Hello,

We build vent, drain and bypass sets for boiler houses and refineries. We want a forged steel gate valve of our own for them: 3/4 inch, Class 800, with socket-weld ends. We would take 20,000 a year and can pay about 30 euros apiece.

The valves shut off steam, water, oil or gas, from either side, at up to 136 bar cold. Steam reaches 300 °C at 80 bar. Every shell is tested at 204 bar. API 602 sets the least wall (4.8 mm) and the least stem (9.5 mm), and asks that an overloaded stem break outside the pressure shell. Our pipe is 26.7 mm outside, so the sockets must be 27.05 to 27.6 mm across and at least 12.7 mm deep. With the valve open, an 11 mm cleaning rod has to pass straight through.

The sets are tightly packed. There is 105 mm along the pipe, 190 mm from the pipe axis to the highest point with the valve open, and 110 mm across the handwheel. The pipes carry the valve, so it may weigh 2.5 kg at most.

An operator in gloves should need no more than 200 N at the rim at full pressure, and no more than ten turns, clockwise to shut. He must see from two metres whether it is open or shut. Sooner or later somebody will pull 300 N on the wheel, and nothing may bend or break.

The stem seal must be renewable with the valve in the line. When the seats are worn out we replace the whole valve. New valves may wait six months in a dry store before they are fitted.

The maker is a drop forge with its own machine shop. It has no hardfacing plant.

Regards

The designer's answer:

**What the pressure and the hand ask for**

I start with the gate, because its drag sets the stem, the screw and the wheel. The rod needs 11 mm, so I take a 13 mm bore with a sealing land out to 17 mm. At 13.6 MPa the line presses the gate on its seat with 227 mm² x 13.6 = 3.1 kN. With friction of 0.3 that drags 0.9 kN. Pressure on a 10 mm stem adds 79 x 13.6 = 1.1 kN, and I allow 1 kN for the packing. To shut the valve, the stem must push with about 3 kN.

A parallel gate would be simpler to grind, but it relies on the line to press it home. At 2 bar that is only 45 N, too little for a drain that must shut tight. I choose a solid wedge with faces at 5 degrees, which the stem can load itself. It has a seat on each side, so flow can run either way.

**Screw and wheel**

An inside screw would save the yoke, but it would run in 300 °C steam without grease. I put the thread outside, in a sleeve that turns in a yoke, so the stem rises through a wheel that stays at its height. The stem tip then shows the position: it stands 7.5 mm above the sleeve when shut and 24.5 mm when open.

The stroke is 17 mm. A 1.5 mm lead would need 11.3 turns, over the limit; a 2 mm lead needs 8.5. The thread is trapezoidal, 9 x 2, left hand, so clockwise shuts. At its 8 mm mean diameter the lead angle is 4.5 degrees, well under the friction angle of 8.8, so it holds its setting.

At 3 kN and friction of 0.15 the thread takes 2.9 N m and the thrust collar 3,000 x 0.15 x 10.3 mm = 4.6 N m, 7.5 N m in all. A 75 mm wheel would just meet 200 N. But a hand may also pull between the knobs, where the rim of a 98.5 mm wheel is 37 mm out and needs just over 200 N. I use 104.5 mm over five knobs that a glove can catch. At a knob's centre, 44 mm out, that takes about 170 N, and between the knobs, 40 mm out, 7.5 / 0.040 = 188 N.

A 300 N pull on that wheel is 15.7 N m. I design for 18 N m, or 7.2 kN of thrust.

**Where the stem should break**

The smallest section is the 6.4 mm relief below the thread, always above the gland. Its 32 mm² carries 7,200 / 32 = 224 MPa, and 320 MPa once the thread's torque is added. The stem is 420 stainless at 25 HRC, which yields at roughly 600 MPa. Inside the shell, the waist above the T-head has 66 mm², about twice as much. The wedge hangs on that head by a T-slot along the pipe, so it can centre itself between the seats.

**Closing the top**

A bolted bonnet can be opened again. But two 12 mm flanges, 70 mm square, add about 0.5 kg to a 1.9 kg valve and leave barely 0.1 kg under the 2.5 kg limit. They also bring bolts, a gasket and more drilling into a 30 euro valve. You replace worn valves whole, so I screw the bonnet in by M36 x 1.5 and seal weld it. If test pressure creeps up the thread to the weld root, 45 mm across, it lifts with 1,590 x 20.4 = 32.4 kN. The 7 mm of engaged thread, counted at half its length, has 396 mm² and sees 82 MPa.

The body and the bonnet with its yoke are drop forgings in ASTM A105, the usual pressure grade, because S355 is a structural grade, not one for pressure service. Cut from solid, the body alone would start as a 2.5 kg block, and 20,000 a year pays for dies. The body parts through the pipe and stem axes, and its round sections leave the die freely. The bonnet parts through both arms, with 5 degrees of draft. The thinnest body wall, beside the wedge's guide channels, is 5.3 mm. At test it carries about 20.4 x 16 / 5.3 = 62 MPa.

**Seats without hardfacing**

Bought cobalt-faced rings, two to a valve, would strain the price. I turn the rings from 420 bar and induction harden only the face, to 48 HRC. The wedge is 420 at 40 HRC, so the rubbing faces differ. It is investment cast, because its T-slot and guide ribs would cost several millings, and its two faces are ground. Each ring is pressed into the body with 0.06 mm of interference, and its soft tail is rolled out behind.

**A stem seal that can be renewed**

Five cut graphite rings, 10 x 16 x 3 mm, fill the box; 300 °C rules out PTFE. A turned gland presses them, under a forged flange on two M8 eye bolts. With the nuts off, the flange lifts and the bolts swing aside, leaving 9.4 mm under the gland for new rings. A cone on the raised stem meets a seat in the bonnet. It stops the lift, shuts the packing off from the line and keeps the stem from being blown out.

Seating the packing at 40 MPa takes 2.45 kN a bolt, about 4 N m a nut. A fitter can easily exceed 9 N m, near which a flange in S355 starts to yield. I forge it in quenched and tempered 42CrMo4, which has about twice that yield and is good for about 18 N m. I don't make it thicker, because when lifted it clears the eye bolts by less than 1 mm. Soft 304 eye bolts would then stretch first, at 210 MPa x 36.6 mm² = 7.7 kN or about 12.5 N m a nut, so I make them in the stem's 420 at 25 HRC, which holds to 600 x 36.6 = 22 kN.

**The rest, and putting it together**

The sleeve is turned from 420 and hardened to 35 HRC, above the stem. Its collar bears on one stamped washer at 45 HRC, and the wheel's hub on another. The wheel is sand-cast ductile iron, clamped with a painted aluminium nameplate under a cold-formed nut. Packing, M8 nuts and filler wire are bought. The carbon steel, alloy steel and iron pieces are phosphated for the store.

The seat rings go in first, through the neck. They are lapped in place, and a wedge is matched to them and leak tested. The lower washer and sleeve enter the bonnet through the yoke window, which is 32 mm high for a 30.5 mm sleeve. Gland and flange follow, then the stem from below, then the wedge. The bonnet is screwed home and welded with the wedge off its seats. The shell is plugged, phosphated, rinsed and dried, and only then packed. Eye bolts, pins and gland nuts follow, then the upper washer, wheel, nameplate and wheel nut.

**Check against the order**

- Price: not costed; it has to be worked out against your 30 euros before release. The welded bonnet, forgings and hardened rings serve it.
- 136 bar, and 204 bar on test: the wall's 62 MPa and the thread's 82 MPa in shear stay under A105's 250 and 144 MPa; each shell is still to be tested. Seat tightness rests on hand lapping and is to be tested.
- Steam at 300 °C: to be tested. Body and bonnet are forged in ASTM A105, whose yield falls from 250 MPa cold to about 190 MPa there; 80 bar puts 24 MPa in the wall and 32 MPa in the thread.
- Wall 5.3 mm (least 4.8) and stem 10 mm (least 9.5): met as drawn. Forging and boring tolerances must together take no more than 0.5 mm off the wall. The bonnet's spigot thins to 4.25 mm at its thread relief, but there the body's neck surrounds it.
- Stem breaking outside the shell: met by section within the stem. The wedge's hooks should hold about 49 kN against 27 kN for the relief; both are estimates to be tested.
- Sockets 27.2 mm across (27.05 to 27.6), 13 mm deep (least 12.7): met.
- 11 mm rod: met. After the T-slot's play the wedge stops level with the top of the 13 mm bore, with nothing to spare there.
- Length 92 mm of 105, height 170 mm open of 190, wheel 104.5 mm of 110, mass 1.9 kg of 2.5: met. Along the pipe the wheel has only 0.5 mm to spare, which a sand casting can't promise; its knobs must be ground to size.
- Rim force about 170 N at a knob's centre and 188 N between the knobs: not yet shown to stay under 200 N. The 188 N rests on assumed friction and packing drag, so it is to be measured; if it exceeds 200 N, the collar needs a rolling bearing. Freeing a wedge that was shut hot may take more; to be tested.
- 8.5 turns, clockwise to shut, position visible: met.
- 300 N on the wheel: the stem holds by calculation; the wedge's hooks and the wheel itself are to be tested.
- Seal renewed in the line: met, with 9.4 mm free for 3 mm rings, once the line is without pressure.
- Six months in store: to be tested.

One weak spot I can't accept: the eye bolts' pins, which hold the packing against live steam. Take a 4.9 mm pin, as soft as the bolts, as a beam across its fork. By its section modulus and lever it starts to bend at 600 MPa x 11.6 mm³ / 1.88 mm = 3.7 kN, about 6 N m a nut, which a fitter can easily exceed. A gland that stands a fitter's spanner is therefore still missed. A thicker or harder pin has to be worked out, together with the lugs round it, whose A105 yields sooner than S355.

Two more stay open. The sleeve thread must be kept greased; I have to set the grease and interval, and ask whether you can keep to them. Only its tightness holds the wheel nut, which takes the stem's pull on opening, so it needs a lock.

The model that follows doesn't have the stronger pins and lugs or the nut's lock, and I hold back its release for them.

design.py (build123d, millimetres) builds the pieces and their assembly, and ends with product, the parts list, where each made piece names the folder of its shop programs. Its other words: bodies: what moves as one, the first standing still; joins: how the copies of a body hold; joints: a tree, each at 0 in the pose drawn; after: joints that move first; holds_by: the pair that keeps a setting, or hand, or load; stops: copies that meet at the end of a range; couples: gears, screws, belts and cables; order: each copy with the way it comes from, and how far; show: about six seconds of the product at work; stands: false if it is held, hung or bolted down; mounted: what a wall, door or bench holds; set: formed after fitting; comes_out: pulls right out; in_place: wound, tied or threaded where it sits; yearly: how many are made in a year; spec: the ratings, loads, sizes and flows of such a product; lead: screwed in along its way; aside: pushed off its place meanwhile.

FILE: design.py
"""Forged steel gate valve, 3/4 inch, Class 800: welded bonnet, socket-weld ends, rising stem. Drawn shut."""
from math import cos, radians, sin, tan

from build123d import *


# The pipe runs along X, and every height (_z) is measured from its axis.
axis_height = 25
draft, blend = 5, 3  # of the forgings
spare = 6  # how far the unfaced forms run on past a machined end

# Body
length, end_d, end_chamfer = 92, 40, 1
socket_d, socket_depth = 27.2, 13  # ASME B16.11 socket for 3/4 inch pipe
neck_d, neck_z, joint_z = 51, 24, 42
bowl_rows = [  # half length, half width and height of the bowl under the neck
    (neck_d / 2, neck_d / 2, neck_z), (25.2, 25.2, 21), (23.7, 23.7, 18), (22.4, 22.4, 15), (22, 22, 12),
    (22, 22, 8.5), (22.5, 22, 4), (24.5, 22, -2), (28.5, 21, -7), (33, 19.3, -12),
    (35, 17, -16), (32, 13.8, -19.5), (25, 10.5, -22), (15, 6.2, -24), (0, 0, -axis_height)]
run_d = 18  # bore that takes the seat rings
recess_d, recess_x = 22.5, 13  # shoulders behind the seat rings
chamber_d, chamber_z = 25, -12
channel_d, channel_y, channel_z = 8, 12, -5  # guides for the wedge
joint_d, joint_pitch, joint_depth, joint_relief = 36, 1.5, 13, 3  # bonnet thread M36 x 1.5
weld_vee, weld_crown, ripples, ripple_r = 3, 0.9, 60, 5

# Seat rings and wedge
port_d, seat_angle = 13, 5
seat_d, seat_end_x, seat_collar_d, seat_collar_t = run_d + 0.06, 19, 22, 4  # press fit
seat_face_d, seat_root_r, seat_flats = 17, 1, 20  # the setting tool holds the collar by two flats, square to the slope
roll_x, roll = 17.5, 0.5  # each ring's tail is rolled out into a cone in the body
wedge_t, wedge_d, hook_t = 12, chamber_d - 1, 13  # thickness on the pipe axis, width, and thickness of the hooks
wedge_bottom_z, wedge_face_z, wedge_top_z = -10, 11, 21  # the faces reach 2.5 above the seats, for wear
wedge_foot_r, wedge_lead_in = 8, 0.5
rib_d, rib_z = channel_d - 0.4, (-2, 13)
slot_z, slot_w, slot_h, slot_r, slot_play = 11.5, 11, 4.5, 0.8, 0.5  # T-slot

# Stem, with a left-hand thread Tr 9 x 2. Its relief, outside the shell, is weaker than the T-head and the wedge's hooks (API 602).
stem_d, stem_top_z, shank_top_z, stroke = 10, 153, 104, 17  # API 602 asks for a shank of 9.5 or more
shank_tip_d, shank_cone_l = 8.6, 1.5  # lead-in for gland and packing
screw_d, stem_root_d, lead, flank, groove_tip = 9, 6.5, 2, 15, 0.7
relief_d, stem_relief = 6.4, 1.5  # a run-out for the threading tool
sleeve_bore_d, sleeve_root_d = 7, 9.5
head_d, head_w, head_t, waist_w, waist_h = 13.5, 9.5, slot_h - slot_play, 5, 6.5  # T-head

# Bonnet
shoulder_d, column_d = 50, 27
shoulder_z, column_z = 54.3, 58.3
window_w, window_z, window_r = 30, (82.5, 114.5), 3
arm_t, yoke_w, yoke_z, yoke_r = 15, 48, (70, 124), 16
boss_d, boss_top_z = 29.5, 128
pin_x, pin_z, pin_hole_d = 19.5, 75.5, 5
lug_w, lug_r, lug_root_z, lug_tip_z = 18, 5.5, (61, 90.5), (71.7, 79.5)  # the window trims each lug's top
fork_w, fork_r, fork_x = 8, 20, 33.3  # the sawn slot in each lug
spigot_l = 11
backseat_z, backseat_d, stem_bore_d = 44, 12.5, stem_d + 0.5
cone_z = backseat_z - stroke + backseat_d / 2  # apex of the stem's 45 degree cone that meets the backseat
box_d, box_floor_z, box_mouth_d, box_mouth_z = 16, 62, 17.2, 81.5  # stuffing box with a 30 degree lead-in
bearing_d, counterbore_d, counterbore_z = 18, 23.5, 118.5
washer_z = boss_top_z - 0.7  # floor of the upper washer's recess
flash_w, flash_h = 5.5, 0.4  # the land that trimming leaves along the parting

# Packing, gland and its bolts
ring_t, rings = 3, 5
ring_spread = 0.2  # the rings really fill 10 x 16; their squeeze is drawn as a spread into stem and box
gland_z = box_floor_z + rings * ring_t
gland_d, gland_bore_d = box_d - 0.15, stem_d + 0.3
gland_head_d, gland_head_z, gland_crown_r = 17, 87.5, 10
flange_z, flange_rim_z, flange_top_z = 89, 93.5, 99.5
flange_w, flange_end_r = 28, 9.2  # the width lies between the arms
pad_l, pad_step, belly_r = 45, 0.4, 90  # the pad bellies 2 deeper at the middle, where the bolts bend it most
flange_bore_d, flange_seat_d, flange_seat_slope, bolt_hole_d = 12.5, 16, 45, 9  # the flange can rock 4 degrees clear of the stem
crown_z = flange_z + flange_seat_d / 2 * tan(radians(flange_seat_slope)) - gland_crown_r / cos(radians(flange_seat_slope))
bolt_d, bolt_pitch, bolt_shank_d, bolt_thread_l, bolt_l = 8, 1.25, 7.1, 20, 32
eye_d, eye_t, eye_hole_d, eye_blend = 11.5, 7.6, 5.1, 3
pin_d, pin_l, knurl_d, knurl_l = pin_hole_d - 0.1, 16, pin_hole_d + 0.1, 4

# Yoke sleeve and handwheel
washer_t, washer_bore_d, collar_d, collar_t = 1, 18.2, 23, 2.5
journal_d, end_play, drive_af = bearing_d - 0.15, 0.4, 15  # a hexagon drives the sleeve
sleeve_z, sleeve_top_z = counterbore_z - washer_t - collar_t, 145.5
sleeve_thread_l, sleeve_clear_d = 17, stem_d + 1  # the wide bore takes the rising shank and holds grease
grease_z, grease_w, grease_depth = 121.5, 3, 0.5  # grease groove round the journal
hub_z, hub_d, hub_step_z, hub_step = washer_z + washer_t + end_play, 28.5, 131.5, 0.7
plate_z, plate_d, plate_top_z = 134.5, 46, 139
rim_d, rim_w, rim_z = 87, 6.5, 143
knobs, knob_d, knob_circle_d, knob_z, knob_top, knob_edge = 5, 15.5, 88.5, rim_z, 4.5, 20  # the ball turns into its flat top at knob_edge degrees
spoke_w, spoke_rows = 7, [(19, 136.6, 3.5), (23.5, 137, 4.2), (31, 140, 5), (40.5, rim_z, 5)]  # radius, height, thickness
arrow_at, arrow_arc, arrow_w, arrow_h, arrow_head = 144, 26, 1.6, 0.8, 2.6  # the raised double arrow between two knobs
seam = 0.25  # what fettling leaves of the parting line round rim and knobs
nameplate_d, nameplate_t = 37, 0.5
nut_af, nut_z = 19, plate_top_z + nameplate_t
nut_d, nut_pitch, nut_chamfer, nameplate_bore_d = 14, 1, 0.6, 14.5  # M14 x 1
drive_top_z, drive_play, nut_relief = plate_top_z - 0.5, 0.1, 1.5
wheel_turn, nut_turn, gland_nut_turns = 79, 10, (18, -7)
stem_groove_z = sleeve_top_z + lead * (4.5 + wheel_turn / 360)  # where the groove crosses +X, in mesh with the sleeve

UP = (Align.CENTER, Align.CENTER, Align.MIN)
DOWN = (Align.CENTER, Align.CENTER, Align.MAX)


def corners(part, inside):
    """A part's sharp edges: the inside corners, or the outside ones."""
    def wanted(edge):
        normals = [face.normal_at(edge @ 0.4) for face in faces if edge in rims[face]]
        a, b = normals[0], normals[-1]
        return a.get_angle(b) > 14 and part.is_inside(edge @ 0.4 + (a - b).normalized() * 0.05) == inside
    faces = part.faces()
    rims = {face: set(face.edges()) for face in faces}
    return part.edges().filter_by(wanted)


def thread_grooves(root_d, crest_d, from_z, turns):
    """The turns of the left-hand trapezoidal groove, upward from from_z."""
    over_d = crest_d + (0.4 if crest_d > root_d else -0.4)
    mouth = groove_tip + abs(over_d - root_d) * tan(radians(flank))
    section = Plane.XZ * Face(Wire.make_polygon(
        [(root_d / 2, -groove_tip / 2), (over_d / 2, -mouth / 2), (over_d / 2, mouth / 2), (root_d / 2, groove_tip / 2)]))
    turn = Solid.sweep(section, Edge.make_helix(lead, lead, root_d / 2, lefthand=True), is_frenet=True)
    return [Pos(0, 0, from_z + k * lead) * turn for k in range(turns)]


def body_form():
    """The body's forged outside, before its three ends are faced."""
    sizes = Edge.make_spline([Vector(row) for row in bowl_rows], [Vector(0, 0, -1), Vector(-12, -5, 0) / 13], scale=False)
    sections = [Wire(Edge.make_ellipse(max(a, b), b, Plane.XY.offset(z))) for a, b, z in (sizes @ (k / 30) for k in range(30))]
    with BuildPart() as form:
        add(Solid.make_loft([*sections, Vertex(0, 0, -axis_height)]))
        Cylinder(end_d / 2, length + 2 * spare, rotation=(0, 90, 0))
        fillet(corners(form.part, inside=True), blend)
        with Locations((0, 0, neck_z)):
            Cylinder(neck_d / 2, joint_z + spare - neck_z, align=UP)
    return form.part


def make_body():
    with BuildPart() as body:
        add(body_form())
        with BuildSketch(Plane.XZ):  # end face, socket, bore and the seat ring's recess
            x, r = length / 2, end_d / 2
            Polygon((0, 0), (x + spare, 0), (x + spare, r + 1), (x - end_chamfer - 1, r + 1), (x, r - end_chamfer),
                    (x, socket_d / 2 + 0.5), (x - 0.5, socket_d / 2), (x - socket_depth, socket_d / 2),
                    (x - socket_depth, run_d / 2 + roll), (seat_end_x, run_d / 2 + roll), (roll_x, run_d / 2),
                    (recess_x, run_d / 2), (recess_x, recess_d / 2), (0, recess_d / 2), align=None)
            mirror(about=Plane.YZ)
        revolve(axis=Axis.X, mode=Mode.SUBTRACT)
        with BuildSketch(Plane.XZ):  # weld bevel, bonnet thread with its relief, and chamber
            r, t, floor = neck_d / 2, joint_d / 2, joint_z - joint_depth
            Polygon((0, chamber_z - chamber_d / 2 * tan(radians(20))), (chamber_d / 2, chamber_z), (chamber_d / 2, floor), (t + 0.25, floor),
                    (t + 0.25, floor + joint_relief), (t, floor + joint_relief), (t, joint_z), (r - weld_vee, joint_z),
                    (r + 1, joint_z - weld_vee - 1), (r + 1, joint_z + spare + 1), (0, joint_z + spare + 1), align=None)
        revolve(axis=Axis.Z, mode=Mode.SUBTRACT)
        with Locations((0, channel_y, channel_z), (0, -channel_y, channel_z)):
            Cylinder(channel_d / 2, joint_z - channel_z, align=UP, mode=Mode.SUBTRACT)
            Cone(0, channel_d / 2, channel_d / 2 * tan(radians(31)), align=DOWN, mode=Mode.SUBTRACT)
    return body.part


def bonnet_form():
    """The bonnet's forged outside, parted through both arms, before its two ends are turned."""
    with BuildPart() as lugs:
        with BuildSketch(Plane.XZ) as side:
            tip = pin_x + lug_r
            Polygon((0, lug_root_z[0]), (tip, lug_tip_z[0]), (tip, lug_tip_z[1]), (0, lug_root_z[1]), align=None)
            mirror(about=Plane.YZ)
            fillet(side.vertices().filter_by(lambda v: abs(v.X) > pin_x), lug_r)
        extrude(amount=lug_w, both=True)
        with BuildSketch(Plane.YZ):
            with Locations((0, pin_z)):
                Rectangle(lug_w, 60)
        extrude(amount=tip + 4, both=True, taper=draft, mode=Mode.INTERSECT)
        fillet(lugs.edges().filter_by(lambda e: abs((e @ 0.5).Y) > 5 and abs((e @ 0.5).X) > 1), 2.5)
    with BuildPart() as arms:
        with BuildSketch(Plane.YZ):
            with Locations((0, sum(yoke_z) / 2)):
                RectangleRounded(yoke_w, yoke_z[1] - yoke_z[0], yoke_r)
        extrude(amount=arm_t / 2, both=True, taper=draft)
        fillet(arms.faces().filter_by(Axis.X).edges(), 2.5)
    with BuildPart() as form:
        with BuildSketch(Plane.XZ) as column:
            foot, top = joint_z - spigot_l - spare, window_z[0] + 7.5
            Polygon((0, foot), (neck_d / 2, foot), (neck_d / 2, joint_z + weld_vee + 1), (shoulder_d / 2, shoulder_z),
                    (column_d / 2, column_z), (column_d / 2, top), (0, top), align=None)
            fillet(column.vertices().filter_by_position(Axis.Y, shoulder_z, column_z), 4)
        revolve(axis=Axis.Z)
        with Locations((0, 0, boss_top_z + spare)):
            Cylinder(boss_d / 2, boss_top_z + 2 * spare - window_z[1], align=DOWN)
        for limb in (arms, lugs):
            add(limb)
            fillet(corners(form.part, inside=True), blend)
        with BuildSketch(Plane.YZ):  # window
            with Locations((0, sum(window_z) / 2)):
                RectangleRounded(window_w, window_z[1] - window_z[0], window_r)
        extrude(amount=tip + 4, both=True, taper=-draft, mode=Mode.SUBTRACT)
        fillet(corners(form.part, inside=False).filter_by_position(Axis.Z, pin_z, counterbore_z), 2)
        with BuildSketch(Plane.YZ):  # flash land, up the outside of base, column, arms and boss
            add(column.sketch_local)
            with Locations((0, top)):
                Rectangle(boss_d / 2, boss_top_z + spare - top, align=(Align.MIN, Align.MIN))
            mirror(about=Plane.YZ)
            with Locations((0, sum(yoke_z) / 2)):
                RectangleRounded(yoke_w, yoke_z[1] - yoke_z[0], yoke_r)
            offset(amount=blend)
            offset(amount=flash_h - blend)
            with Locations((0, sum(window_z) / 2)):
                Rectangle(window_w + 4, window_z[1] - window_z[0] + 4, mode=Mode.SUBTRACT)
        extrude(amount=flash_w / 2, both=True, taper=draft)
    return form.part


def make_bonnet():
    with BuildPart() as bonnet:
        add(bonnet_form())
        with BuildSketch(Plane.XZ):  # weld bevel, threaded spigot, room for the wedge, backseat, stem bore and stuffing box
            r, t, foot, cone = neck_d / 2, joint_d / 2, joint_z - spigot_l, (backseat_d - stem_bore_d) / 2
            Polygon((0, foot - spare - 1), (r + 1, foot - spare - 1), (r + 1, joint_z + weld_vee + 1), (r - weld_vee, joint_z),
                    (t - 1.25, joint_z), (t - 1.25, joint_z - joint_relief), (t, joint_z - joint_relief), (t, foot + 1), (t - 1, foot),
                    (chamber_d / 2, foot), (chamber_d / 2, backseat_z), (backseat_d / 2, backseat_z), (stem_bore_d / 2, backseat_z + cone),
                    (stem_bore_d / 2, box_floor_z), (box_d / 2, box_floor_z), (box_d / 2, box_mouth_z - (box_mouth_d - box_d) / 2 / tan(radians(30))),
                    (box_mouth_d / 2, box_mouth_z), (box_mouth_d / 2, window_z[0] + 1), (0, window_z[0] + 1), align=None)
            r = boss_d / 2  # the boss: counterbore for the sleeve's collar, bearing and top face
            Polygon((0, window_z[1] - 0.1), (counterbore_d / 2, window_z[1] - 0.1), (counterbore_d / 2, counterbore_z), (bearing_d / 2, counterbore_z),
                    (bearing_d / 2, washer_z), (counterbore_d / 2, washer_z), (counterbore_d / 2, boss_top_z),
                    (r - 0.5, boss_top_z), (r + 1, boss_top_z - 1.5), (r + 1, boss_top_z + spare + 1), (0, boss_top_z + spare + 1), align=None)
        revolve(axis=Axis.Z, mode=Mode.SUBTRACT)
        for x, radius, half_width in ((fork_x, fork_r, fork_w / 2), (pin_x, pin_hole_d / 2, lug_w / 2)):  # forks, pin holes
            with BuildSketch(Plane.XZ):
                with Locations((x, pin_z), (-x, pin_z)):
                    Circle(radius)
            extrude(amount=half_width, both=True, mode=Mode.SUBTRACT)
    return bonnet.part


def make_weld_bead():
    """The filler in the vee between body and bonnet, crowned in ripples."""
    with BuildPart() as bead:
        with Locations((0, 0, joint_z)):
            Cylinder(neck_d / 2, 3 * weld_vee)
            with PolarLocations(neck_d / 2 + weld_crown - ripple_r, ripples):
                Sphere(ripple_r, rotation=(0, 0, 180))
        with BuildSketch(Plane.XZ):
            root = neck_d / 2 - weld_vee
            Polygon((root, joint_z), (root + 2 * weld_vee, joint_z - 2 * weld_vee), (root + 2 * weld_vee, joint_z + 2 * weld_vee), align=None)
        revolve(axis=Axis.Z, mode=Mode.INTERSECT)
    return bead.part


def make_seat_ring(rolled=True):
    with BuildPart() as ring:
        with BuildSketch(Plane.XZ) as side:
            r, front = seat_d / 2, recess_x - seat_collar_t
            straight = [(seat_end_x, port_d / 2), (seat_end_x, r - 0.4), (seat_end_x - 1, r)]
            flared = [(roll_x, port_d / 2), (seat_end_x, port_d / 2 + 2 * roll), (seat_end_x, run_d / 2 + roll), (roll_x, r)]
            Polygon((0, port_d / 2), *(flared if rolled else straight), (recess_x + 1, r),
                    (recess_x + 1, r - 0.3), (recess_x, r - 0.3), (recess_x, seat_collar_d / 2), (front, seat_collar_d / 2),
                    (front, seat_face_d / 2), (0, seat_face_d / 2), align=None)
            fillet(side.vertices().sort_by_distance((front, seat_face_d / 2))[0], seat_root_r)
        revolve(axis=Axis.X)
        Box(length, seat_flats, length, mode=Mode.INTERSECT)
        split(bisect_by=Plane((wedge_t / 2, 0, 0), z_dir=(cos(radians(seat_angle)), 0, -sin(radians(seat_angle)))))
    return ring.part


def make_wedge(stock=0):
    """The wedge with its ribs and T-slot; stock is what the casting carries on each sealing face."""
    with BuildPart() as ribs:
        with BuildSketch(Plane.XY.offset(rib_z[0])):
            SlotCenterToCenter(2 * channel_y, rib_d, rotation=90)
        extrude(amount=rib_z[1] - rib_z[0])
        fillet(ribs.faces().filter_by(Axis.Z).edges(), 1)
    with BuildPart() as wedge:
        with BuildSketch(Plane.XZ) as outline:
            with Locations((0, wedge_bottom_z)):
                Rectangle(wedge_d / 2, wedge_top_z - wedge_bottom_z, align=(Align.MIN, Align.MIN))
            fillet(outline.vertices().group_by(Axis.Y)[0].sort_by(Axis.X)[-1], wedge_foot_r)
        revolve(axis=Axis.Z)
        for side in (1, -1):
            split(bisect_by=Plane((side * (wedge_t / 2 + stock), 0, 0), z_dir=(-side, 0, tan(radians(seat_angle)))))
        leading = wedge.faces().filter_by(GeomType.PLANE).filter_by(lambda face: abs(face.normal_at().X) > 0.9).edges()
        chamfer(leading.filter_by_position(Axis.Z, wedge_bottom_z - 1, wedge_face_z), wedge_lead_in + stock)
        with Locations((0, 0, wedge_face_z)):
            with GridLocations(hook_t + wedge_t, 0, 2, 1):
                Box(wedge_t, wedge_d, wedge_top_z, align=UP, mode=Mode.SUBTRACT)
        add(ribs)
        fillet(corners(wedge.part, inside=True).filter_by(lambda edge: abs((edge @ 0.5).X) < channel_d / 2), slot_r)
        with BuildSketch(Plane.YZ):
            with Locations((0, slot_z + slot_h / 2)):
                RectangleRounded(slot_w, slot_h, slot_r)
                Rectangle(waist_w + slot_play, wedge_top_z, align=(Align.CENTER, Align.MIN))
        extrude(amount=wedge_t, both=True, mode=Mode.SUBTRACT)
    return wedge.part


def make_stem():
    with BuildPart() as stem:
        with BuildSketch(Plane.XZ):
            r, h, t, root = stem_d / 2, head_d / 2, screw_d / 2, relief_d / 2
            Polygon((0, slot_z), (h - 0.5, slot_z), (h, slot_z + 0.5), (h, cone_z - h), (r, cone_z - r), (r, shank_top_z - shank_cone_l),
                    (shank_tip_d / 2, shank_top_z), (root, shank_top_z), (root, shank_top_z + stem_relief), (t, shank_top_z + stem_relief),
                    (t, stem_top_z - 0.8), (t - 0.8, stem_top_z), (0, stem_top_z), align=None)
        revolve(axis=Axis.Z)
        for z, width, height in ((slot_z, head_w, head_t), (slot_z + head_t, waist_w, waist_h)):  # flats of head and waist
            with Locations((0, 0, z)):
                with GridLocations(0, width + head_d, 1, 2):
                    Box(2 * head_d, head_d, height, align=UP, mode=Mode.SUBTRACT)
        turns = int((stem_groove_z - shank_top_z) / lead)
        for groove in thread_grooves(stem_root_d, screw_d, stem_groove_z - turns * lead, turns):
            add(groove, mode=Mode.SUBTRACT, clean=False)
    return stem.part


def make_packing_ring():
    with BuildPart() as ring:
        Cylinder(box_d / 2 + ring_spread, ring_t, align=UP)
        Hole(stem_d / 2 - ring_spread)
    return ring.part


def make_gland():
    with BuildPart() as gland:
        with BuildSketch(Plane.XZ):
            r = gland_d / 2
            Polygon((gland_bore_d / 2, gland_z), (r, gland_z), (r, gland_head_z), (gland_head_d / 2, gland_head_z),
                    (gland_head_d / 2, flange_top_z), (gland_bore_d / 2, flange_top_z), align=None)
            with Locations((0, crown_z)):
                Circle(gland_crown_r, mode=Mode.INTERSECT)
        revolve(axis=Axis.Z)
    return gland.part


def flange_form():
    """The gland flange as forged: an oval plate, with a bellied pad under its middle."""
    half_t, waist, pad_r = (flange_top_z - flange_rim_z) / 2, flange_w / 2 - flange_end_r, flange_end_r - pad_step
    with BuildPart() as pad:
        with BuildSketch(Plane.XY.offset(flange_rim_z + half_t)):
            Polygon((pad_r - pad_l / 2, 0), (0, -waist), (pad_l / 2 - pad_r, 0), (0, waist))
            offset(amount=pad_r)
        extrude(amount=flange_z - flange_top_z, taper=draft)
        with Locations((0, 0, flange_z + belly_r)):
            Cylinder(belly_r, flange_w, rotation=(90, 0, 0), mode=Mode.INTERSECT)
        fillet(pad.faces().sort_by(Axis.Z)[0].edges(), 1)
    with BuildPart() as form:
        with BuildSketch(Plane.XY.offset(flange_rim_z + half_t)):
            Polygon((-pin_x, 0), (0, -waist), (pin_x, 0), (0, waist))
            offset(amount=flange_end_r)
        extrude(amount=half_t, both=True, taper=draft)
        fillet(form.faces().filter_by(Axis.Z).edges(), 1.2)
        add(pad)
    return form.part


def make_gland_flange():
    with BuildPart() as flange:
        add(flange_form())
        with Locations(Plane((0, 0, flange_z), z_dir=(0, 0, -1))):
            CounterSinkHole(flange_bore_d / 2, flange_seat_d / 2, counter_sink_angle=180 - 2 * flange_seat_slope)
        with Locations((pin_x, 0, flange_top_z), (-pin_x, 0, flange_top_z)):
            Hole(bolt_hole_d / 2)
    return flange.part


def make_eye_bolt():
    with BuildPart() as bolt:
        with BuildSketch(Plane.XZ) as side:
            r, start = bolt_d / 2, bolt_l - bolt_thread_l
            Circle(eye_d / 2)
            Rectangle(bolt_shank_d, start, align=(Align.CENTER, Align.MIN))
            fillet(side.vertices().filter_by_position(Axis.Y, 1, eye_d / 2), eye_blend)
            Polygon((0, start), (r, start), (r, bolt_l - 0.8), (r - 0.8, bolt_l), (0, bolt_l), align=None)
            split(bisect_by=Plane.YZ)
        revolve(axis=Axis.Z)
        with GridLocations(0, eye_t + eye_d, 1, 2):
            Box(eye_d, eye_d, 1.5 * eye_d, mode=Mode.SUBTRACT)
        Cylinder(eye_hole_d / 2, eye_d, rotation=(90, 0, 0), mode=Mode.SUBTRACT)
    return bolt.part


def pin_outline():
    """Half the pivot pin, from its plain end to its knurled one."""
    r, k, z = pin_d / 2, knurl_d / 2, pin_l / 2
    return [(0, -z), (r - 0.5, -z), (r, 0.5 - z), (r, z - knurl_l), (k, z - knurl_l + 0.3), (k, z - 0.5), (k - 0.5, z), (0, z)]

def make_pivot_pin():
    with BuildPart() as pin:
        with BuildSketch(Plane.XZ):
            Polygon(*pin_outline(), align=None)
        revolve(axis=Axis.Z)
    return pin.part

def make_yoke_sleeve():
    with BuildPart() as sleeve:
        with BuildSketch(Plane.XZ):
            r, t, step_z = journal_d / 2, nut_d / 2, sleeve_top_z - sleeve_thread_l
            Polygon((sleeve_clear_d / 2, sleeve_z), (collar_d / 2, sleeve_z), (collar_d / 2, sleeve_z + collar_t), (r, sleeve_z + collar_t),
                    (r, drive_top_z), (t - nut_relief / 2, drive_top_z), (t - nut_relief / 2, drive_top_z + nut_relief),
                    (t, drive_top_z + nut_relief), (t, sleeve_top_z - nut_chamfer), (t - nut_chamfer, sleeve_top_z), (sleeve_bore_d / 2, sleeve_top_z),
                    (sleeve_bore_d / 2, step_z), (sleeve_clear_d / 2, step_z), align=None)
            with Locations((r, grease_z + grease_w / 2)):
                Rectangle(2 * grease_depth, grease_w, mode=Mode.SUBTRACT)
        revolve(axis=Axis.Z)
        with BuildSketch(Plane.XY.offset(hub_z)):
            Circle(collar_d / 2)
            RegularPolygon((drive_af - drive_play) / 2, 6, major_radius=False, mode=Mode.SUBTRACT)
        extrude(amount=drive_top_z - hub_z, mode=Mode.SUBTRACT)
        turns = sleeve_thread_l // lead + 2
        for groove in thread_grooves(sleeve_root_d, sleeve_bore_d, sleeve_top_z + lead - turns * lead, turns):
            add(groove, mode=Mode.SUBTRACT, clean=False)
    return sleeve.part


def make_thrust_washer():
    with BuildPart() as washer:
        Cylinder(collar_d / 2, washer_t, align=UP)
        Hole(washer_bore_d / 2)
    return washer.part


def soft_square(width, height):
    """The full, rounded section of the wheel's rim and spokes."""
    points = [(1, 0), (0.8, 0.8), (0, 1), (-0.8, 0.8), (-1, 0), (-0.8, -0.8), (0, -1), (0.8, -0.8)]
    ways = [Vector(-y * width, x * height).normalized() for x, y in points]
    with BuildSketch(mode=Mode.PRIVATE) as section:
        with BuildLine():
            add(Edge.make_spline([Vector(x * width / 2, y * height / 2) for x, y in points], ways, periodic=True, scale=False))
        make_face()
    return section.face()


def wheel_form():
    """The handwheel as cast: five knobs on a rim, and five spokes that dip to the hub."""
    with BuildPart() as knob:
        with BuildSketch(Plane.XZ.shift_origin((0, 0, knob_z))):
            with BuildLine():
                r = knob_d / 2
                ball = CenterArc((0, 0), r, -90, 90 + knob_edge)
                crown = JernArc(ball @ 1, ball % 1, (knob_top - (ball @ 1).Y) / (1 - sin(radians(knob_edge))), 90 - knob_edge)
                Line(crown @ 1, (0, knob_top))
                Line((0, -r), (0, knob_top))
            make_face()
        revolve(axis=Axis.Z)
    with BuildPart() as spoke:
        loft([Plane.YZ.offset(r) * Pos(0, z) * soft_square(spoke_w, t) for r, z, t in spoke_rows])
    with BuildPart() as form:
        with BuildSketch(Plane.XZ) as hub:
            Polygon((0, hub_z), (hub_d / 2 - 0.5, hub_z), (hub_d / 2 - 0.3, hub_step_z), (hub_d / 2 + hub_step - 0.3, hub_step_z),
                    (hub_d / 2 + hub_step, plate_z), (plate_d / 2, plate_z), (plate_d / 2 - 0.4, plate_top_z), (0, plate_top_z), align=None)
            fillet(hub.vertices().filter_by_position(Axis.Y, plate_z, plate_z), 1.5)
            with Locations(((rim_d - rim_w) / 2, rim_z)):
                add(soft_square(rim_w, rim_w))
        revolve(axis=Axis.Z)
        for limb, radius in ((knob, knob_circle_d / 2), (spoke, 0)):
            with PolarLocations(radius, knobs, start_angle=180):
                add(limb)
            fillet(corners(form.part, inside=True).filter_by(lambda edge: (edge @ 0.5).Z > hub_step_z + 1), 1.5)
        with BuildSketch(Plane.XY.offset(rim_z + rim_w / 2 - 1)):  # arrow
            r, start = (rim_d - rim_w) / 2, arrow_at - arrow_arc / 2
            SlotArc(CenterArc((0, 0), r, start, arrow_arc, mode=Mode.PRIVATE), arrow_w)
            for angle, way in ((start, -90), (start + arrow_arc, 90)):
                with PolarLocations(r, 1, start_angle=angle):
                    RegularPolygon(arrow_head, 3, rotation=way)
        extrude(amount=1 + arrow_h)
    return form.part


def make_handwheel():
    with BuildPart() as wheel:
        add(wheel_form())
        with BuildSketch(Plane.XY.offset(rim_z)):
            Circle(rim_d / 2 + seam)
            with PolarLocations(knob_circle_d / 2, knobs, start_angle=180):
                Circle(knob_d / 2 + seam)
            Circle(rim_d / 2 - rim_w / 2, mode=Mode.SUBTRACT)
        extrude(amount=seam, both=True)
        with BuildSketch(Plane.XY.offset(hub_z)):
            RegularPolygon(drive_af / 2, 6, major_radius=False)
        extrude(amount=plate_top_z - hub_z, mode=Mode.SUBTRACT)
    return wheel.part


def make_nameplate():
    with BuildPart() as plate:
        Cylinder(nameplate_d / 2, nameplate_t, align=UP)
        Hole(nameplate_bore_d / 2)
    return plate.part


def hex_nut(across_flats, height, thread_d):
    with BuildPart() as nut:
        with BuildSketch():
            RegularPolygon(across_flats / 2, 6, major_radius=False)
        extrude(amount=height)
        with BuildSketch(Plane.XZ):
            r, drop = across_flats / 2 - 0.2, 2 * tan(radians(30))
            Polygon((thread_d / 2, 0), (r, 0), (r + 2, drop), (r + 2, height - drop), (r, height), (thread_d / 2, height), align=None)
        revolve(axis=Axis.Z, mode=Mode.INTERSECT)
    return nut.part


def make_wheel_nut():
    with BuildPart() as nut:
        add(hex_nut(nut_af, sleeve_top_z - nut_z, nut_d))
        chamfer(nut.faces().sort_by(Axis.Z)[-1].inner_wires()[0].edges(), nut_chamfer)
    return nut.part


def make_gland_nut():
    return hex_nut(13, 6.8, bolt_d)  # ISO 4032 M8


if __name__ == "__main__":
    def at(z=0, x=0, turn=0):
        return Pos(x, 0, axis_height + z) * Rot(0, 0, turn)

    seat_ring, packing_ring, washer = make_seat_ring(), make_packing_ring(), make_thrust_washer()
    eye_bolt, pivot_pin, gland_nut = make_eye_bolt(), make_pivot_pin(), make_gland_nut()
    assembly = Compound(children=[
        at() * make_body(),  # Body
        at() * make_bonnet(),  # Bonnet
        at() * make_weld_bead(),  # Weld bead
        *[at(turn=turn) * seat_ring for turn in (0, 180)],  # Seat ring
        at() * make_wedge(),  # Wedge
        at() * make_stem(),  # Stem
        *[at(box_floor_z + k * ring_t) * packing_ring for k in (0, rings - 1)],  # Packing end ring
        *[at(box_floor_z + k * ring_t) * packing_ring for k in range(1, rings - 1)],  # Packing ring
        at() * make_gland(),  # Gland
        at() * make_gland_flange(),  # Gland flange
        *[at(pin_z, x) * eye_bolt for x in (pin_x, -pin_x)],  # Eye bolt
        *[at(pin_z, x, turn) * Rot(90, 0, 0) * pivot_pin for x, turn in ((pin_x, 0), (-pin_x, 180))],  # Pivot pin
        *[at(flange_top_z, x, turn) * gland_nut for x, turn in zip((pin_x, -pin_x), gland_nut_turns)],  # Gland nut
        at(turn=wheel_turn) * make_yoke_sleeve(),  # Yoke sleeve
        *[at(z) * washer for z in (counterbore_z - washer_t, washer_z)],  # Thrust washer
        at(turn=wheel_turn) * make_handwheel(),  # Handwheel
        at(plate_top_z) * make_nameplate(),  # Nameplate
        at(nut_z, turn=nut_turn) * make_wheel_nut(),  # Wheel nut
    ])


def thread(male, d, pitch, from_z, to_z):
    return {"male": male, "d": d, "pitch": pitch, "from": [0, 0, from_z], "to": [0, 0, to_z]}


# Faces that rub differ in hardness: seats 48 HRC on wedge 40, sleeve 35 on stem 25, washers 45 on the sleeve's collar.
PHOSPHATE = "#666d6d phosphated steel"
open_angle = 360 * stroke / lead
nut_off = pin_z + bolt_l - flange_top_z + 0.1  # how far a gland nut rises to leave its bolt
sides = {1: 1, 2: -1}
nuts_off = {f"nut {k}": 360 * nut_off / bolt_pitch for k in sides}
gland_lift, flange_tip, bolt_swing = window_z[1] - flange_top_z - 0.1, 2, 156  # for repacking: lifted level, the flange clears the bolts by 1
product = {
    "name": "Forged steel gate valve, 3/4 inch, Class 800",
    "yearly": 20000,
    "pieces": {
        "Body": {"folder": "body", "material": "carbon steel ASTM A105", "finish": PHOSPHATE,
            "threads": [thread(False, joint_d, joint_pitch, joint_z - joint_depth + joint_relief, joint_z)]},
        "Bonnet": {"folder": "bonnet", "material": "carbon steel ASTM A105", "finish": PHOSPHATE,
            "threads": [thread(True, joint_d, joint_pitch, joint_z - spigot_l, joint_z - joint_relief)]},
        # only the wire is bought: the welder lays the bead from it
        "Weld bead": {"bought": "weld filler wire ER70S-6, as laid", "material": "mild steel S235", "finish": PHOSPHATE},
        "Seat ring": {"folder": "seat_ring", "material": "stainless steel 420", "set": True},
        "Wedge": {"folder": "wedge", "material": "stainless steel 420"},
        "Stem": {"folder": "stem", "material": "stainless steel 420"},
        "Packing end ring": {"bought": "braided graphite fibre packing ring 10 x 16 x 3, cut", "material": "graphite fibre cord", "finish": "black", "grams": 0.5},
        "Packing ring": {"bought": "braided flexible graphite packing ring 10 x 16 x 3, cut", "material": "flexible graphite cord", "finish": "black", "grams": 0.5},
        "Gland": {"folder": "gland", "material": "stainless steel 420"},
        "Gland flange": {"folder": "gland_flange", "material": "alloy steel 42CrMo4", "finish": PHOSPHATE},
        "Eye bolt": {"folder": "eye_bolt", "material": "stainless steel 420",
            "threads": [thread(True, bolt_d, bolt_pitch, bolt_l - bolt_thread_l, bolt_l)]},
        "Pivot pin": {"folder": "pivot_pin", "material": "stainless steel 420"},
        "Gland nut": {"bought": "ISO4032 M8", "finish": PHOSPHATE},
        "Yoke sleeve": {"folder": "yoke_sleeve", "material": "stainless steel 420",
            "threads": [thread(True, nut_d, nut_pitch, drive_top_z + nut_relief, sleeve_top_z - nut_chamfer)]},
        "Thrust washer": {"folder": "thrust_washer", "material": "stainless steel 420"},
        "Handwheel": {"folder": "handwheel", "material": "ductile iron", "finish": PHOSPHATE},
        "Nameplate": {"folder": "nameplate", "material": "aluminium 5052-H32", "finish": "#c8402e paint"},
        "Wheel nut": {"folder": "wheel_nut", "material": "cold-heading steel C10C", "finish": PHOSPHATE,
            "threads": [thread(False, nut_d, nut_pitch, 0, sleeve_top_z - nut_z - nut_chamfer)]},
    },
    "bodies": {
        "frame": ["Body-1"],
        "wheel": ["Handwheel-1", "Yoke sleeve-1", "Nameplate-1", "Wheel nut-1"],
        "gate": ["Stem-1", "Wedge-1"],
        "gland": ["Gland-1"],
        "flange": ["Gland flange-1"],
        **{f"bolt {k}": [f"Eye bolt-{k}"] for k in sides},
        **{f"nut {k}": [f"Gland nut-{k}"] for k in sides},
    },
    "joins": [
        ["Bonnet-1", "Body-1", "weld"],  # TIG seal weld over the thread
        ["Weld bead-1", "Body-1", "weld"],
        ["Weld bead-1", "Bonnet-1", "weld"],
        *[[f"Seat ring-{k}", "Body-1", how] for k in (1, 2) for how in ("press", "stake")],
        *[[f"Pivot pin-{k}", "Bonnet-1", "press"] for k in (1, 2)],
    ],
    "joints": [
        {"name": "wheel", "type": "hinge", "on": "frame", "moves": "wheel", "at": [0, 0, axis_height + hub_z], "axis": [0, 0, 1], "range": [0, open_angle],
         "holds_by": ["Stem-1", "Packing ring-2"]},  # the packing only adds drag: the self-locking thread holds the setting
        {"name": "lift", "type": "slide", "on": "frame", "moves": "gate", "at": [0, 0, axis_height], "axis": [0, 0, 1], "range": [0, stroke]},
        # the nuts also run the other way, and draw the gland up to 6 mm on as the packing wears
        *[{"name": f"nut {k}", "type": "screw", "on": f"bolt {k}", "moves": f"nut {k}", "at": [side * pin_x, 0, axis_height + flange_top_z],
           "axis": [0, 0, 1], "pitch": bolt_pitch, "range": [0, nuts_off[f"nut {k}"]], "comes_out": True} for k, side in sides.items()],
        {"name": "gland", "type": "slide", "on": "frame", "moves": "gland", "at": [0, 0, axis_height + gland_z], "axis": [0, 0, 1],
         "range": [0, gland_lift], "after": nuts_off, "holds_by": "hand"},
        {"name": "tip", "type": "hinge", "on": "gland", "moves": "flange", "at": [0, 0, axis_height + crown_z], "axis": [0, -1, 0],
         "range": [-flange_tip, flange_tip], "after": nuts_off | {"gland": gland_lift}, "holds_by": "hand"},
        *[{"name": f"swing {k}", "type": "hinge", "on": "frame", "moves": f"bolt {k}", "at": [side * pin_x, 0, axis_height + pin_z], "axis": [0, side, 0],
           "range": [0, bolt_swing], "after": nuts_off | {"gland": gland_lift}, "holds_by": "hand"} for k, side in sides.items()],
    ],
    "couples": [{"follows": "lift", "drive": "wheel", "ratio": lead / 360, "between": ["Stem-1", "Yoke sleeve-1"], "left": True}],
    "stops": [
        {"joint": "lift", "at": 0, "between": ["Wedge-1", "Seat ring-1"]},
        {"joint": "lift", "at": stroke, "between": ["Stem-1", "Bonnet-1"]},
        {"joint": "gland", "at": 0, "between": ["Gland-1", "Packing end ring-2"]},
        {"joint": "gland", "at": gland_lift, "between": ["Gland flange-1", "Bonnet-1"]},
    ],
    "order": [
        {"put": ["Body-1"]},
        # an expanding tool, guided in the wedge's channels, holds each ring by its flats, thin side up, and presses it home by its collar
        {"put": ["Seat ring-1"], "path": [[-12, 0, 0], [0, 0, 60]]},
        {"put": ["Seat ring-2"], "path": [[10.2, 0, 0], [0, 0, 60]]},
        # the seats are lapped in place, and a wedge is matched to them and leak tested before the weld
        {"group": "top works", "steps": [
            {"put": ["Bonnet-1"]},
            {"put": ["Thrust washer-1"], "path": [[0, 0, -10], [50, 0, 0]]},
            {"put": ["Yoke sleeve-1"], "path": [[0, 0, -32], [50, 0, 0]]},  # bore and groove filled with MoS2 grease; the bare thread is greased by brush
            {"put": ["Gland-1"], "path": [[0, 0, 8], [50, 0, 0]]},
            {"put": ["Gland flange-1"], "path": [[0, 0, 5], [70, 0, 0]]},
            {"put": ["Stem-1"], "from": [0, 0, -1], "travel": 130, "lead": -lead, "at": [0, 0, 0]},
            {"put": ["Wedge-1"], "from": [1, 0, 0], "travel": 40},
        ]},
        {"put": ["@top works"], "from": [0, 0, 1], "travel": 60},
        {"put": ["Weld bead-1"], "in_place": "poured"},
        # the shell is now plugged, phosphated, rinsed and dried; only then is it packed
        # the cut rings are opened round the plain shank under the lifted gland, with their joints staggered
        *[{"put": [ring], "in_place": "opened"}
          for ring in ("Packing end ring-1", "Packing ring-1", "Packing ring-2", "Packing ring-3", "Packing end ring-2")],
        *[{"put": [f"Eye bolt-{k}"], "from": [side, 0, 0], "travel": 30, "aside": {"Gland flange-1": [0, 0, gland_lift]}} for k, side in sides.items()],
        *[{"put": [f"Pivot pin-{k}"], "from": [0, -side, 0], "travel": 40} for k, side in sides.items()],
        *[{"put": [f"Gland nut-{k}"], "path": [[0, 0, nut_off], [30 * side, 0, 0]]} for k, side in sides.items()],
        *[{"put": [copy], "from": [0, 0, 1], "travel": 30} for copy in ("Thrust washer-2", "Handwheel-1", "Nameplate-1", "Wheel nut-1")],
    ],
    "show": [{"move": {"wheel": open_angle}, "seconds": 3}, {"move": {"wheel": 0}, "seconds": 3}],
    "stands": False,
    "mounted": ["Body-1"],  # welded into the pipeline
    "spec": {
        "grams": 1900,
        "work": [{"drive": "wheel", "by": "hand", "out": "lift", "travel": stroke, "newtons": 3000}],
        "loads": [{"in": "Body-1", "bar": 136}, {"in": "Bonnet-1", "bar": 136}, {"joint": "wheel", "newton_metres": 18}],  # 345 N at the rim
        "flows": [{"of": "water", "bar": 136, "in": [-40, 0, axis_height], "out": [40, 0, axis_height],
                   "open": {"wheel": open_angle, "lift": stroke}, "shut": {"wheel": 0, "lift": 0}, "bore": 12.7}],
    },
}
